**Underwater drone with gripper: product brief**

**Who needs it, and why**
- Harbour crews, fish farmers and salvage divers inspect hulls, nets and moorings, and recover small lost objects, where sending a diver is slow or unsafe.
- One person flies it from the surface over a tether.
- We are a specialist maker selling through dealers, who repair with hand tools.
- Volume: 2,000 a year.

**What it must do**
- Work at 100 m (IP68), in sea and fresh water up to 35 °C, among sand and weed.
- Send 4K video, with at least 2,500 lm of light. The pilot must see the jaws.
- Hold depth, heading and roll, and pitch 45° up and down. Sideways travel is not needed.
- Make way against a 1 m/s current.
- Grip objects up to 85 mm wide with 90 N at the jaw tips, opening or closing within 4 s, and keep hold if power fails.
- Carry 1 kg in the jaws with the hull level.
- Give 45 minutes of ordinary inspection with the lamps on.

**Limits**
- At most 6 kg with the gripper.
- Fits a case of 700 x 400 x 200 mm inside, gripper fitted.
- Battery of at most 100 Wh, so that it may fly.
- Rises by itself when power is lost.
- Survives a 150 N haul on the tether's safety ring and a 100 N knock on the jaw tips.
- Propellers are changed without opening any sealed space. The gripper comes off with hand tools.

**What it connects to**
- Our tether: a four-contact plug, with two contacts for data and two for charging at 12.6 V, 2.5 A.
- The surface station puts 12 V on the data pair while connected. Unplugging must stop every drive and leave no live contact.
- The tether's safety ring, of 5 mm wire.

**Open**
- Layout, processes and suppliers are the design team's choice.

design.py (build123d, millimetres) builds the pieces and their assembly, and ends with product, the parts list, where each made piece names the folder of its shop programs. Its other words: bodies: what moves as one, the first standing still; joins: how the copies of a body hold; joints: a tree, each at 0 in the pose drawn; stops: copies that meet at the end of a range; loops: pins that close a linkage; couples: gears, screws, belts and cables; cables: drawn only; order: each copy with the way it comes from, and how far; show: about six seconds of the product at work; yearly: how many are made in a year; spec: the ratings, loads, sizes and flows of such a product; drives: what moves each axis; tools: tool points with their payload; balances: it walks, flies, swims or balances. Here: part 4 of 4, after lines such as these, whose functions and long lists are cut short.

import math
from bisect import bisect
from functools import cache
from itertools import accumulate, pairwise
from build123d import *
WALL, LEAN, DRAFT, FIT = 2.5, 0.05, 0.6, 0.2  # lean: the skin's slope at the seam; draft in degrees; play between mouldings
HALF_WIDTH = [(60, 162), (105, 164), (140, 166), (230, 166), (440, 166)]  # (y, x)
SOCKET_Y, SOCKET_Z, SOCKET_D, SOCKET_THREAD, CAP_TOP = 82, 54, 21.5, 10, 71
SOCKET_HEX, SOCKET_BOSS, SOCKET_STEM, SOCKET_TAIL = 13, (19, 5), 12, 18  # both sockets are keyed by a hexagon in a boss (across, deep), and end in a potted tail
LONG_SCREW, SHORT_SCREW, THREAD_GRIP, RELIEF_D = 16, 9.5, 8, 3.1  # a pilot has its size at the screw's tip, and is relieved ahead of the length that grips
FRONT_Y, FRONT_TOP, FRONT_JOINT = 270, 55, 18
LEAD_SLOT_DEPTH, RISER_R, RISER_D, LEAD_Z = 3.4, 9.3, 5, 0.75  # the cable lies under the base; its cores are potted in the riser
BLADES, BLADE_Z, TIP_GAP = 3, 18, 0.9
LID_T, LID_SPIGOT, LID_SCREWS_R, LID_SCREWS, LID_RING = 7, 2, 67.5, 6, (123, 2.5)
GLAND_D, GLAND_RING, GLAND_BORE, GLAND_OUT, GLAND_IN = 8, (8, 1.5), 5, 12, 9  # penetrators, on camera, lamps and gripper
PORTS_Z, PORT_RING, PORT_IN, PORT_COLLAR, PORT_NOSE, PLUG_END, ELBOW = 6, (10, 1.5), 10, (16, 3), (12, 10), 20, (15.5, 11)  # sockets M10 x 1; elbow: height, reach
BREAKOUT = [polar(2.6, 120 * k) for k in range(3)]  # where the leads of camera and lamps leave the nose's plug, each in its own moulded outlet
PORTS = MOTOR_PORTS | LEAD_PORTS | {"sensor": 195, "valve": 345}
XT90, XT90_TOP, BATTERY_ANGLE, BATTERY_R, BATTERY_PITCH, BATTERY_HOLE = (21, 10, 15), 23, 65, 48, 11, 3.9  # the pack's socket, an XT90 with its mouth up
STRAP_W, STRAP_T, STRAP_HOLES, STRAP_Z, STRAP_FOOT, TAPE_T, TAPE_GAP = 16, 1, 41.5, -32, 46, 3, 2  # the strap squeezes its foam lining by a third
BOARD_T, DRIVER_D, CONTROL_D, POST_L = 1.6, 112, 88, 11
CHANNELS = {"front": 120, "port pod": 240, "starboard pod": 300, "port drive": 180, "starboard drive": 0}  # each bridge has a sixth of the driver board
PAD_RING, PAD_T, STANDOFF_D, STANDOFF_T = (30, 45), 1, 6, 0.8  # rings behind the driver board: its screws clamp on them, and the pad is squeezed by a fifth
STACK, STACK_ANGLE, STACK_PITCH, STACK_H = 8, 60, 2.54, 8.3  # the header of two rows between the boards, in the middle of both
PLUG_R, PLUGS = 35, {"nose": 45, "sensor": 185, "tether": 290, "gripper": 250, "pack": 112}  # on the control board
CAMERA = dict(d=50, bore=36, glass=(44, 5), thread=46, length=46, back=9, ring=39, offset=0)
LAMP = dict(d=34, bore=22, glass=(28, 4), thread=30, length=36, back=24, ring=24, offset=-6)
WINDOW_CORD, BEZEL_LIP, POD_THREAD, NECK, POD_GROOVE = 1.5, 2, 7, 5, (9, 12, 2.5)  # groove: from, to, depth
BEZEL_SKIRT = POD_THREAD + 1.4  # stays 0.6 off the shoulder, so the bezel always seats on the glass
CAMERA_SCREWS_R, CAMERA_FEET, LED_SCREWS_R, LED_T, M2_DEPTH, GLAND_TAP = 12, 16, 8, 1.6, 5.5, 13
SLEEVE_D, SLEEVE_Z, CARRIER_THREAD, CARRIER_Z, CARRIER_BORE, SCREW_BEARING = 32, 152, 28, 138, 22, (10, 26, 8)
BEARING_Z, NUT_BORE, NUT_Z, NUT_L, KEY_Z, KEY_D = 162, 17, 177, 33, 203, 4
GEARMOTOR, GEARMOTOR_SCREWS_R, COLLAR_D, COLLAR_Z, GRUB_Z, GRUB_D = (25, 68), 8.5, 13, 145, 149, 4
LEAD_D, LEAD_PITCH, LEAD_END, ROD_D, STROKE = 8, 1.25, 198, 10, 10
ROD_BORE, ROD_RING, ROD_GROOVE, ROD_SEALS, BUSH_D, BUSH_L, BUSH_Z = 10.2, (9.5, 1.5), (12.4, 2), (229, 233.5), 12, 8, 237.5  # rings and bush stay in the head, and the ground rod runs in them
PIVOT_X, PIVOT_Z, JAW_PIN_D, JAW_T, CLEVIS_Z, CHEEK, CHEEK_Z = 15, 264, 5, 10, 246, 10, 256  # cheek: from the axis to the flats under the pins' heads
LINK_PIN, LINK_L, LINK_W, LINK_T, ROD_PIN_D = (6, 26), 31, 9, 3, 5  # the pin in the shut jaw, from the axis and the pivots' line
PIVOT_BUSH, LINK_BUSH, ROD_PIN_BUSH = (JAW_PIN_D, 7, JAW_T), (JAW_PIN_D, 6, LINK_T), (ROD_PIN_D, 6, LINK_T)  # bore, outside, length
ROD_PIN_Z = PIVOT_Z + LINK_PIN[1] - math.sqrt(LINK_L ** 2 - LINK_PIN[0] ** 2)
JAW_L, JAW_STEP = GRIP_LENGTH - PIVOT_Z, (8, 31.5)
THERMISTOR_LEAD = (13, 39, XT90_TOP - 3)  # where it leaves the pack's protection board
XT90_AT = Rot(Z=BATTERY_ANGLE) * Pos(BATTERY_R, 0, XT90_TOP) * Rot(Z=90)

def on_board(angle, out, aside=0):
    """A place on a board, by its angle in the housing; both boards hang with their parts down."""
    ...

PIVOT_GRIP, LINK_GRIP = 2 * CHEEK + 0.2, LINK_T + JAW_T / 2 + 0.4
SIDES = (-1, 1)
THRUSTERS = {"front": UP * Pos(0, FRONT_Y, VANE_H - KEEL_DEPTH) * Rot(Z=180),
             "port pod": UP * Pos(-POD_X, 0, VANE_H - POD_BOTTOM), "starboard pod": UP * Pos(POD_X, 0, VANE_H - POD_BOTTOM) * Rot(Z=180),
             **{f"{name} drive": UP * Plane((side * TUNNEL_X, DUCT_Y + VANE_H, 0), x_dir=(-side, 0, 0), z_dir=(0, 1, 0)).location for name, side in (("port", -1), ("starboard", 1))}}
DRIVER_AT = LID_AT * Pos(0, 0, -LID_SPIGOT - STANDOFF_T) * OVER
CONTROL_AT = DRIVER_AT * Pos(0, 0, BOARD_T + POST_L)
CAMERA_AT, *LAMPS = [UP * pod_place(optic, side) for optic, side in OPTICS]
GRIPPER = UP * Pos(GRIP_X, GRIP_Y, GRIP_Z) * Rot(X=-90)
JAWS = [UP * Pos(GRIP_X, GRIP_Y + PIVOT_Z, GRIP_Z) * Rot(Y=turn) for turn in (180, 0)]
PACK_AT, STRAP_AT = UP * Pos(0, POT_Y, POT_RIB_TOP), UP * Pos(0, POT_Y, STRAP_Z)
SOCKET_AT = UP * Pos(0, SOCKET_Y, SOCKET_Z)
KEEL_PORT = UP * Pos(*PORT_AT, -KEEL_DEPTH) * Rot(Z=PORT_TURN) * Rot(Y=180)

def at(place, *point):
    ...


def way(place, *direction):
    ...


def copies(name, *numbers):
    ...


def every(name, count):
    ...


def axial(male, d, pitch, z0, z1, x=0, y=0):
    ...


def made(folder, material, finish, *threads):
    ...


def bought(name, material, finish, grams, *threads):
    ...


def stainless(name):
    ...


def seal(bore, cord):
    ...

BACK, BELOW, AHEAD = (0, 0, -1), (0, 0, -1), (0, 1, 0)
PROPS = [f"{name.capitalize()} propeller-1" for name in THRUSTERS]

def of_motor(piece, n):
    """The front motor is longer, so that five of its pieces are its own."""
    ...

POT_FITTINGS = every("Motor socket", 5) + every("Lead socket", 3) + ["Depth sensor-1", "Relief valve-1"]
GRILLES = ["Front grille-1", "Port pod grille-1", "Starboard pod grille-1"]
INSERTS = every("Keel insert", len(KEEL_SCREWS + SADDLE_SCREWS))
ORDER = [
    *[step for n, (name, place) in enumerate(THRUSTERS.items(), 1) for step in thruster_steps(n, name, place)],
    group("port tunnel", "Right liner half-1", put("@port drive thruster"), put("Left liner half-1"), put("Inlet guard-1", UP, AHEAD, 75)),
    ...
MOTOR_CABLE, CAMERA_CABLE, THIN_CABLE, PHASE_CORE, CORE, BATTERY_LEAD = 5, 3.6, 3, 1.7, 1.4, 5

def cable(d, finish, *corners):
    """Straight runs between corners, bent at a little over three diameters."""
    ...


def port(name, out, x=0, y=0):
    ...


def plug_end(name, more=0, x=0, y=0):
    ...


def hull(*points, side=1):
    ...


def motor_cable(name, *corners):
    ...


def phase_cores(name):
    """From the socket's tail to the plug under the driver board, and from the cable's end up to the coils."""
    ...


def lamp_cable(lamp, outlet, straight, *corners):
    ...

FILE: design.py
CABLES = [
    motor_cable("front", plug_end("front"), plug_end("front", 14), *hull((-48, FRONT_Y, PORTS_Z)), at(THRUSTERS["front"], 48, 0, LEAD_Z)),
    *[motor_cable(f"{name} pod", plug_end(f"{name} pod"), plug_end(f"{name} pod", 10), *hull((48, 40, PORTS_Z), (44, -8, 0), (90, -1.5, -5), side=side), at(THRUSTERS[f"{name} pod"], 33.5, 0, LEAD_Z))
      for name, side in (("port", -1), ("starboard", 1))],
    *[motor_cable(name, port(name, ELBOW[0], 0, ELBOW[1]), port(name, ELBOW[0], 0, ELBOW[1] + 4), at(THRUSTERS[name], 38, 0, LEAD_Z)) for name in ("port drive", "starboard drive")],
    *[core for name in CHANNELS for core in phase_cores(name)],
    lamp_cable(LAMPS[0], BREAKOUT[1], 8, *hull((50, 275, 9), (46, 305, 9), (30, 340, 9), (-33, 340, 7))),
    lamp_cable(LAMPS[1], BREAKOUT[2], 11, *hull((57, 275, 6), (54, 310, 6))),
    cable(CAMERA_CABLE, "black rubber", plug_end("nose", 0, *BREAKOUT[0]), plug_end("nose", 9, *BREAKOUT[0]), *hull((53, 275, 1), (46, 312, 1), (30, 338, 0), (0, 338, 0)), at(CAMERA_AT, 0, 0, CAMERA["back"] + CAMERA_FEET - 6.8)),
    # The tether's lead lies in a coil, so that it is plugged in while the deck is held 100 higher
    cable(THIN_CABLE, "black rubber", plug_end("tether"), plug_end("tether", 14), *hull((-12, 58, 11), (-12, 80, 15), (12, 80, 19), (12, 57, 22), (-12, 57, 25), (0, SOCKET_Y, 26)), at(SOCKET_AT, 0, 0, -SOCKET_TAIL)),
    cable(THIN_CABLE, "black rubber", plug_end("gripper"), plug_end("gripper", 12), at(KEEL_PORT, 0, 0, -30), at(KEEL_PORT, 0, 0, -SOCKET_TAIL)),
    cable(THIN_CABLE, "black rubber", at(KEEL_PORT, 0, ELBOW[1], ELBOW[0]), at(KEEL_PORT, 0, 30, ELBOW[0]), at(GRIPPER, 0, 0, -35), at(GRIPPER, 0, 0, CARRIER_Z - GEARMOTOR[1])),
    *[cable(CORE, "grey rubber", port(name, -PORT_IN), port(name, -PORT_IN - 4), *(at(CONTROL_AT * on_board(angle, PLUG_R), 0, 0, BOARD_T + high) for high in (14, 0))) for name, angle in PLUGS.items() if name in PORTS],
    cable(CORE, "grey rubber", at(PACK_AT, *THERMISTOR_LEAD), at(PACK_AT, *THERMISTOR_LEAD[:2], XT90_TOP + 13), *(at(CONTROL_AT * on_board(PLUGS["pack"], PLUG_R + out), 0, 0, BOARD_T + high) for out, high in ((6, 16), (0, 8), (0, 0)))),
    *[cable(BATTERY_LEAD, f"{colour} rubber", at(PACK_AT * XT90_AT, -side * BATTERY_PITCH / 2, 0, XT90[2]), at(DRIVER_AT * on_board(BATTERY_ANGLE, BATTERY_R, side * BATTERY_PITCH / 2), 0, 0, BOARD_T))
      for colour, side in (("red", -1), ("black", 1))],
]

ORANGE, BLACK, ANODISED = "#ff7a1e plastic", "#161617 plastic", "black anodised"
ALLOY, NYLON = "aluminium 6061-T6", "PA6-GF30"
PORT_THREAD, NOSE_THREAD, NUT_THREAD = axial(True, SOCKET_THREAD, 1, 0, -PORT_IN), axial(True, PORT_NOSE[0], 1, PORT_COLLAR[1], PORT_NOSE[1]), axial(False, PORT_NOSE[0], 1, PORT_COLLAR[1] + 0.5, PORT_NOSE[1])
MOTOR = "frameless brushless motor 2216, 12 V 156 W, 750 rpm/V, epoxy-coated for flooded use"
FRONT_MOTOR = "frameless brushless motor 2224, 12 V 234 W, 750 rpm/V, epoxy-coated for flooded use"
SOCKET = "tether socket M10x1 with hexagon shoulder, 4 contacts, 30 bar, potted back shell with lead, with cap and strap"
STEM_THREAD = axial(True, SOCKET_THREAD, 1, FIT - SOCKET_BOSS[1], -SOCKET_STEM)
GEARED = "geared DC motor 25 mm, 24 V 0.4 A, 128 rpm, 0.5 N m, 1 N m at 0.8 A"
TURNS = STROKE / LEAD_PITCH * 360
JAW_OPEN = 36.5

product = {
    "name": "Underwater drone with gripper",
    "yearly": 2000,
    "balances": True,
    "pieces": {
        "Lower shell": made("lower_shell", "PC-ABS", ORANGE), "Upper shell": made("upper_shell", "PC-ABS", ORANGE),
        "Lower tail": made("lower_tail", "PC-ABS", BLACK), "Upper tail": made("upper_tail", "PC-ABS", BLACK),
        "Right liner half": made("right_liner_half", "PC-ABS", ORANGE), "Left liner half": made("left_liner_half", "PC-ABS", ORANGE),
        "Front grille": made("front_grille", NYLON, BLACK), "Port pod grille": made("port_pod_grille", NYLON, BLACK), "Starboard pod grille": made("starboard_pod_grille", NYLON, BLACK),
        "Front duct": made("front_duct", "PC-ABS", ORANGE), "Pod guard": made("pod_guard", NYLON, BLACK), "Drive duct": made("drive_duct", NYLON, BLACK), "Inlet guard": made("inlet_guard", NYLON, BLACK),
        **{name[:-2]: made(name[:-2].lower().replace(" ", "_"), NYLON, BLACK) for name in PROPS},
        "Tail eye": made("tail_eye", ALLOY, ANODISED),
        "Hull screw": stainless(f"TAPPING 2.9x{LONG_SCREW}"), "Arm screw": stainless(f"TAPPING 2.9x{SHORT_SCREW}"), "Tunnel screw": stainless(f"TAPPING 2.9x{SHORT_SCREW}"),
        "Eye screw": stainless("ISO7380 M4x8"), "Eye washer": stainless("ISO7089 M4"),
        "Motor base": made("motor_base", ALLOY, ANODISED), "Rotor bell": made("rotor_bell", ALLOY, ANODISED), "Motor shaft": made("motor_shaft", "stainless steel 316", "stainless steel"),
        "Stator": bought(MOTOR, "electrical steel M270-35A", "#7a4a22 plastic", 33), "Magnet ring": bought(MOTOR, "stainless steel 430", "dark grey paint", 26),
        "Front motor base": made("front_motor_base", ALLOY, ANODISED), "Front motor shaft": made("front_motor_shaft", "stainless steel 316", "stainless steel"),
        "Front bearing spacer": made("front_bearing_spacer", "stainless steel 316", "stainless steel"),
        "Front stator": bought(FRONT_MOTOR, "electrical steel M270-35A", "#7a4a22 plastic", 46), "Front magnet ring": bought(FRONT_MOTOR, "stainless steel 430", "dark grey paint", 35),
        **{f"Motor bearing {ring}": {"bought": "BEARING 684", "material": "zirconia ceramic", "finish": "white ceramic"} for ring in ("inner", "outer")},  # open, with zirconia rings and balls in a PTFE cage
        "Shaft clip": stainless("DIN6799 3.2"), "Shaft shim": bought("shim ring 4 x 5.5 x 0.5", "stainless steel 316", "stainless steel", 0.05),
        "Bearing spacer": made("bearing_spacer", "stainless steel 316", "stainless steel"), "Motor screw": stainless("ISO7380 M3x8"), "Propeller screw": stainless("ISO7380 M3x8"),
        "Housing": made("housing", "PPS-GF40", BLACK), "Housing lid": made("housing_lid", ALLOY, ANODISED), "Lid O-ring": seal(*LID_RING), "Lid screw": stainless("ISO4762 M3x10"),
        "Motor socket": bought("bulkhead socket M10x1 with square collar, keyed, 3 contacts, 15 A, 30 bar", ALLOY, ANODISED, 6, PORT_THREAD, NOSE_THREAD),
        "Front plug": bought("keyed potted plug with long screw nut M12x1, 3 contacts, 15 A, 30 bar", "PA6", BLACK, 6, NUT_THREAD),
        "Motor plug": bought("keyed potted plug with screw nut M12x1, 3 contacts, 15 A, 30 bar", "PA6", BLACK, 4, NUT_THREAD),
        "Drive plug": bought("angled keyed potted plug with screw nut M12x1, 3 contacts, 15 A, 30 bar", "PA6", BLACK, 5, NUT_THREAD),
        "Lead socket": bought("bulkhead socket M10x1 with square collar, keyed, 10 contacts, 3 A, 30 bar", ALLOY, ANODISED, 6, PORT_THREAD, NOSE_THREAD),  # the three have different keyways
        "Nose plug": bought("keyed breakout plug with long screw nut M12x1, overmoulded in polyurethane on three leads, 10 contacts, 3 A, 30 bar", "PA6", BLACK, 6, NUT_THREAD),
        "Deck plug": bought("keyed potted plug with long screw nut M12x1, 10 contacts, 3 A, 30 bar", "PA6", BLACK, 6, NUT_THREAD),
        "Lead plug": bought("keyed potted plug with screw nut M12x1, 10 contacts, 3 A, 30 bar", "PA6", BLACK, 4, NUT_THREAD),
        "Depth sensor": bought("pressure and temperature sensor M10x1, 30 bar, 3.3 V I2C", ALLOY, "#b8281e paint", 5, PORT_THREAD),
        "Relief valve": bought("pressure relief valve M10x1 with test port, opens outward at 0.7 bar, holds 30 bar", ALLOY, "#b8281e paint", 8, PORT_THREAD),
        "Port O-ring": seal(*PORT_RING), "Port nut": stainless("ISO4035 M10x1"),
        "Penetrator": bought("potted cable penetrator M8, 30 bar", ALLOY, "#b8281e paint", 4, axial(True, GLAND_D, 1.25, 0, -GLAND_IN)), "Penetrator O-ring": seal(*GLAND_RING),
        "Battery pack": bought("lithium-ion battery pack 3S3P 18650, 10.8 V 9 Ah 97.2 Wh, 45 A, 80 A for 10 s, with fuse, protection board, and a 10k thermistor on a lead with JST PH plug", "PVC", "#2a62b8 plastic", 465),
        "Battery plug": bought("XT90 plug, 45 A, 90 A peak", "PA6", "#e8c020 plastic", 7),
        "Battery strap": made("battery_strap", "aluminium 5052-H32", "aluminium"), "Strap screw": stainless(f"TAPPING 2.9x{SHORT_SCREW}"),
        "Strap lining": bought(f"self-adhesive EPDM foam tape {STRAP_W - 1} x {TAPE_T}", "foam", "black rubber", 0.8),
        "Driver board": made("driver_board", "FR4", "green"), "Control board": made("control_board", "FR4", "green"),
        "Phase socket": bought("MR30 board socket, 3 poles, 15 A", "PA6", "#e8c020 plastic", 1), "Phase plug": bought("MR30 plug, 3 poles, 15 A", "PA6", "#e8c020 plastic", 1),
        "Stack socket": bought(f"pin socket 2 x {STACK}, pitch {STACK_PITCH}, surface mount, 3 A a pin", "PA6", BLACK, 1),
        "Thermal pad": made("thermal_pad", "silicone", "grey rubber"), "Driver standoff": bought(f"spacer ring 3.2 x {STANDOFF_D} x {STANDOFF_T}", "brass C360", "brass", 0.1),
        "Driver screw": stainless("ISO7380 M3x6"), "Board screw": stainless("ISO7380 M3x6"),
        "Board post": bought(f"hexagon spacer M3x{POST_L}, male and female", "brass C360", "brass", 2.4, axial(True, 3, 0.5, POST_L, POST_L + 6), axial(False, 3, 0.5, 0, 6)),
        "Trim plate": made("trim_plate", "stainless steel 316", "stainless steel"), "Trim screw": stainless("ISO7380 M4x12"),
        **{f"{name} float": made(f"{name.lower()}_float", "foam", "#e8e2c8 plastic") for name in ("Upper", "Lower", "Tail", "Keel")},
        "Tether socket": bought(SOCKET, "stainless steel 316", "#4a4a4c paint", 32, STEM_THREAD), "Socket cap": bought(SOCKET, "TPU", "#77777a plastic", 3),
        "Gripper socket": bought("accessory socket M10x1 with hexagon shoulder, 24 V 2 A, 30 bar, potted back shell with lead", "stainless steel 316", "stainless steel", 18, STEM_THREAD, NOSE_THREAD),
        "Gripper plug": bought("angled potted accessory plug with screw nut M12x1, 24 V 2 A, 30 bar", "PA6", BLACK, 5, NUT_THREAD), "Socket nut": stainless("ISO4035 M10x1"),
        "Camera body": made("camera_body", ALLOY, ANODISED, axial(True, CAMERA["thread"], 1, CAMERA["length"] - POD_THREAD, CAMERA["length"])),
        "Camera bezel": made("camera_bezel", "acetal (POM)", BLACK, axial(False, CAMERA["thread"], 1, CAMERA["length"] - BEZEL_SKIRT, CAMERA["length"])),
        "Camera module": bought("camera module 4K, 8 MP, sensor board and wide lens of 141 degrees together on a slanted bracket, with encoder, tether modem and 64 GB, 5 V 3 W", "FR4", BLACK, 28), "Camera screw": stainless("ISO4762 M2x20"),
        "Camera window": bought("toughened glass window 44 x 5", "glass", "clear", 19), "Camera O-ring": seal(CAMERA["ring"], WINDOW_CORD),
        "Lamp body": made("lamp_body", ALLOY, ANODISED, axial(True, LAMP["thread"], 1, LAMP["length"] - POD_THREAD, LAMP["length"])),
        "Lamp bezel": made("lamp_bezel", "acetal (POM)", BLACK, axial(False, LAMP["thread"], 1, LAMP["length"] - BEZEL_SKIRT, LAMP["length"])),
        "LED module": bought("LED module on aluminium core, with regulator and thermal foldback at 80 C, 9 to 13 V 12 W, 1500 lm, 3000 K", ALLOY, "white paint", 2), "LED screw": stainless("ISO7045 M2x5"),
        "Reflector": bought("LED reflector 22 mm, 90 degrees", ALLOY, "chrome", 1.5), "Lamp window": bought("toughened glass window 28 x 4", "glass", "clear", 6), "Lamp O-ring": seal(LAMP["ring"], WINDOW_CORD),
        "Keel insert": {"bought": "INSERT M4x6"}, "Gripper base": made("gripper_base", ALLOY, ANODISED), "Gripper saddle": made("gripper_saddle", ALLOY, ANODISED),
        "Saddle screw": stainless("ISO7380 M4x10"), "Base screw": stainless("ISO7380 M4x14"), "Clamp screw": stainless("ISO4762 M4x12"), "Clamp nut": stainless("ISO4032 M4"), "Cap screw": stainless("ISO7380 M3x6"),
        "Gripper tube": made("gripper_tube", ALLOY, ANODISED), "Gripper cap": made("gripper_cap", ALLOY, ANODISED), "Tube O-ring": seal(30, 2), "Tube screw": stainless("ISO7380 M3x6"),
        "Gripper head": made("gripper_head", ALLOY, ANODISED, axial(False, CARRIER_THREAD, 1, SLEEVE_Z, BEARING_Z - 1.5)),
        "Motor carrier": made("motor_carrier", ALLOY, "aluminium", axial(True, CARRIER_THREAD, 1, SLEEVE_Z + 0.8, BEARING_Z - 2)),
        "Gearmotor": bought(GEARED, "mild steel S235", "zinc steel", 105, *[axial(False, 2.5, 0.45, 0, -5, 0, side * GEARMOTOR_SCREWS_R) for side in SIDES]),
        "Gearmotor shaft": bought(GEARED, "steel C45", "steel", 2), "Gearmotor screw": stainless("ISO7380 M2.5x6"),
        "Lead screw": made("lead_screw", "stainless steel 303", "stainless steel", axial(True, LEAD_D, LEAD_PITCH, BEARING_Z + SCREW_BEARING[2], LEAD_END)), "Collar screw": stainless("ISO4026 M4x5"),
        "Thrust bearing inner": {"bought": "BEARING 6000"}, "Thrust bearing outer": {"bought": "BEARING 6000"}, "Bearing nut": stainless("ISO4035 M8"),
        "Drive nut": made("drive_nut", "phosphor bronze", "bronze", axial(False, LEAD_D, LEAD_PITCH, NUT_Z, NUT_Z + NUT_L)), "Key screw": stainless("ISO4026 M4x10"),
        "Push rod": made("push_rod", "stainless steel 316", "stainless steel", axial(True, LEAD_D, LEAD_PITCH, LEAD_END + 1, NUT_Z + NUT_L - 2)), "Rod O-ring": seal(*ROD_RING), "Rod pin": stainless("ISO2338 5x10"),
        "Rod bush": bought(f"polymer plain bearing {ROD_D} x {BUSH_D} x {BUSH_L}", "acetal (POM)", BLACK, 0.4),
        "Jaw": made("jaw", ALLOY, ANODISED), "Link": made("link", "stainless steel 316", "stainless steel"), "Pin clip": stainless("DIN6799 4"),
        **{name: bought("fibre-filled polymer plain bearing {} x {} x {}, 80 MPa".format(*size), NYLON, "dark grey plastic", grams)
           for name, size, grams in (("Jaw bush", PIVOT_BUSH, 0.3), ("Link bush", LINK_BUSH, 0.03), ("Rod pin bush", ROD_PIN_BUSH, 0.03))},
        "Jaw pin": bought(f"grooved clevis pin {JAW_PIN_D} x {PIVOT_GRIP:g}", "stainless steel 316", "stainless steel", 3.9),
        "Link pin": bought(f"grooved clevis pin {JAW_PIN_D} x {LINK_GRIP:g}", "stainless steel 316", "stainless steel", 1.9),
    },
    "bodies": {
        "frame": ["Lower shell-1"],
        **{f"{name} rotor": [PROPS[n - 1], f"Rotor bell-{n}", of_motor("Magnet ring", n), of_motor("Motor shaft", n), *copies("Shaft clip", 2 * n - 1, 2 * n), f"Shaft shim-{n}", of_motor("Bearing spacer", n),
                             *copies("Motor bearing inner", 2 * n - 1, 2 * n), *copies("Propeller screw", 2 * n - 1, 2 * n)]
           for n, name in enumerate(THRUSTERS, 1)},
        "lead screw": ["Lead screw-1", "Gearmotor shaft-1", "Collar screw-1", "Thrust bearing inner-1", "Bearing nut-1"],
        "rod": ["Push rod-1", "Drive nut-1", "Rod pin-1"],
        **{f"{name} link": [f"Link-{n}", f"Link bush-{n}", f"Rod pin bush-{n}"] for n, name in enumerate(("port", "starboard"), 1)},
        **{f"{name} jaw": [f"Jaw-{n}", f"Jaw bush-{n}", f"Link pin-{n}", f"Pin clip-{2 * n}"] for n, name in enumerate(("port", "starboard"), 1)},
    },
    "joins": [
        *[join for n in range(1, 6) for join in ([of_motor("Stator", n), of_motor("Motor base", n), "glue"], [of_motor("Magnet ring", n), f"Rotor bell-{n}", "glue"], [of_motor("Motor shaft", n), f"Rotor bell-{n}", "press"])],
        *[[f"Motor bearing outer-{n}", of_motor("Motor base", (n + 1) // 2), "glue"] for n in range(1, 11)],
        *[[name, "Lower shell-1", "press"] for name in INSERTS],  # knurled inserts, melted in
        ["Battery plug-1", "Battery pack-1", "press"], *[[f"Phase plug-{n}", f"Phase socket-{n}", "press"] for n in range(1, 6)],  # held by their spring contacts and pulled off by hand
        *[[name, "Driver board-1", "solder"] for name in (*every("Phase socket", 5), "Stack socket-1")],
        ["Socket cap-1", "Tether socket-1", "press"],  # pushed on and pulled off by hand
        ["Strap lining-1", "Battery strap-1", "glue"], ["Rod bush-1", "Gripper head-1", "press"],
        *[[f"{piece}-{n}", seat.format(n), "press"] for n in (1, 2)
          for piece, seat in (("Jaw bush", "Jaw-{}"), ("Link pin", "Jaw-{}"), ("Jaw pin", "Gripper head-1"), ("Link bush", "Link-{}"), ("Rod pin bush", "Link-{}"))],
        *[[name, "Upper tail-1", "snap"] for name in GRILLES],
        *[[f"Inlet guard-{n}", f"{hand} liner half-{n}", "snap"] for n in (1, 2) for hand in ("Left", "Right")],
        *[[f"Drive duct-{n}", f"{hand} liner half-{n}", "glue"] for n in (1, 2) for hand in ("Left", "Right")],  # bedded in marine sealant between its shoulders, so that it has no play
        *[[f"Port nut-{n}", name, "glue"] for n, name in enumerate(POT_FITTINGS, 1)],  # threadlocker
        ["Socket nut-1", "Tether socket-1", "glue"], ["Socket nut-2", "Gripper socket-1", "glue"],  # a threadlocker that plastics bear
        ["Rod pin-1", "Push rod-1", "press"],  # the clevis also shuts it in
        ["Gripper saddle-1", "Gripper tube-1", "clamp"],  # its screw is tightened to 0.6 N m
        ["Key screw-1", "Gripper head-1", "glue"], ["Motor carrier-1", "Gripper head-1", "glue"], ["Bearing nut-1", "Lead screw-1", "glue"],  # threadlocker
        # Stainless screws and pins go into the aluminium wet with an insulating jointing paste, against the sea's galvanic attack
        # The other screws in thrusters, gripper, mount and tail eye come with a nylon locking patch
    ],
    "joints": [
        *[{"name": name, "type": "hinge", "on": "frame", "moves": f"{name} rotor", "at": at(place, 0, 0, BLADE_Z), "axis": way(place, 0, 0, 1)} for name, place in THRUSTERS.items()],
        {"name": "gripper", "type": "hinge", "on": "frame", "moves": "lead screw", "at": at(GRIPPER, 0, 0, BEARING_Z), "axis": [0, -1, 0], "range": [0, TURNS]},
        {"name": "rod", "type": "slide", "on": "frame", "moves": "rod", "at": at(GRIPPER, 0, 0, ROD_SEALS[0]), "axis": [0, 1, 0], "range": [0, STROKE]},
        *[joint for name, place in zip(("port", "starboard"), JAWS) for joint in (
            {"name": f"{name} link", "type": "hinge", "on": "rod", "moves": f"{name} link", "at": at(GRIPPER, 0, 0, ROD_PIN_Z), "axis": way(place, *BACK)},
            {"name": f"{name} jaw", "type": "hinge", "on": "frame", "moves": f"{name} jaw", "at": at(place, PIVOT_X, 0, 0), "axis": way(place, *BACK), "range": [0, JAW_OPEN]})],
    ],
    "loops": [{"between": [f"{name} link", f"{name} jaw"], "at": at(place, *LINK_PIN, LINK_T / 2), "axis": [0, 0, 1]} for name, place in zip(("port", "starboard"), JAWS)],
    "couples": [{"follows": "rod", "drive": "gripper", "ratio": LEAD_PITCH / 360, "between": ["Drive nut-1", "Lead screw-1"]}],
    "stops": [{"joint": "rod", "at": 0, "between": ["Jaw-1", "Jaw-2"]}, {"joint": "rod", "at": STROKE, "between": ["Drive nut-1", "Gripper head-1"]}],
    "drives": [*[{"joint": name, "by": [of_motor("Stator", n), of_motor("Magnet ring", n)], "rated": 0.15 if n == 1 else 0.1, "peak": 0.17, "speed": 42000} for n, name in enumerate(THRUSTERS, 1)],
               {"joint": "gripper", "by": ["Gearmotor-1", "Gearmotor shaft-1"], "rated": 0.5, "peak": 1, "speed": TURNS / 3.75}],
    "tools": [{"on": "Jaw-2", "at": at(JAWS[1], 0, JAW_L - 6, 0), "payload_kg": 1}],
    "cables": CABLES,
    "order": ORDER,
    "show": [{"move": {"front": 1440, "port pod": -1440, "starboard pod": 1440}, "seconds": 1.5, "steady": True},
             {"light": True, "seconds": 0.3},
             {"move": {"port drive": -1800, "starboard drive": 1800, "gripper": TURNS}, "seconds": 2, "steady": True},
             {"move": {"gripper": 0}, "seconds": 1.5},
             {"move": {"front": 0, "port pod": 0, "starboard pod": 0, "port drive": 0, "starboard drive": 0}, "seconds": 1.5, "steady": True}],
    "spec": {"grams": 4630 + 740, "size": [2 * HALF_WIDTH[-1][1], None, None], "volts": 10.8, "ip": 68,
             "work": [{"drive": "gripper", "by": "motor", "out": "starboard jaw", "travel": 36, "newtons": 90 * 75, "rated": 1000}],  # 90 N at the tips, 170 N halfway along the jaws
             "loads": [{"on": "Tail eye-1", "newtons": 150, "way": [0, -1, 0]},  # hauled out of the water by its tether
                       {"in": "Housing-1", "bar": 10},  # at 100 m, from outside
                       {"on": "Gripper head-1", "newtons": 130, "way": [0, 0, -1], "at": at(GRIPPER, 0, 0, PIVOT_Z)}]},  # a knock of 100 N at the jaws' tips
}
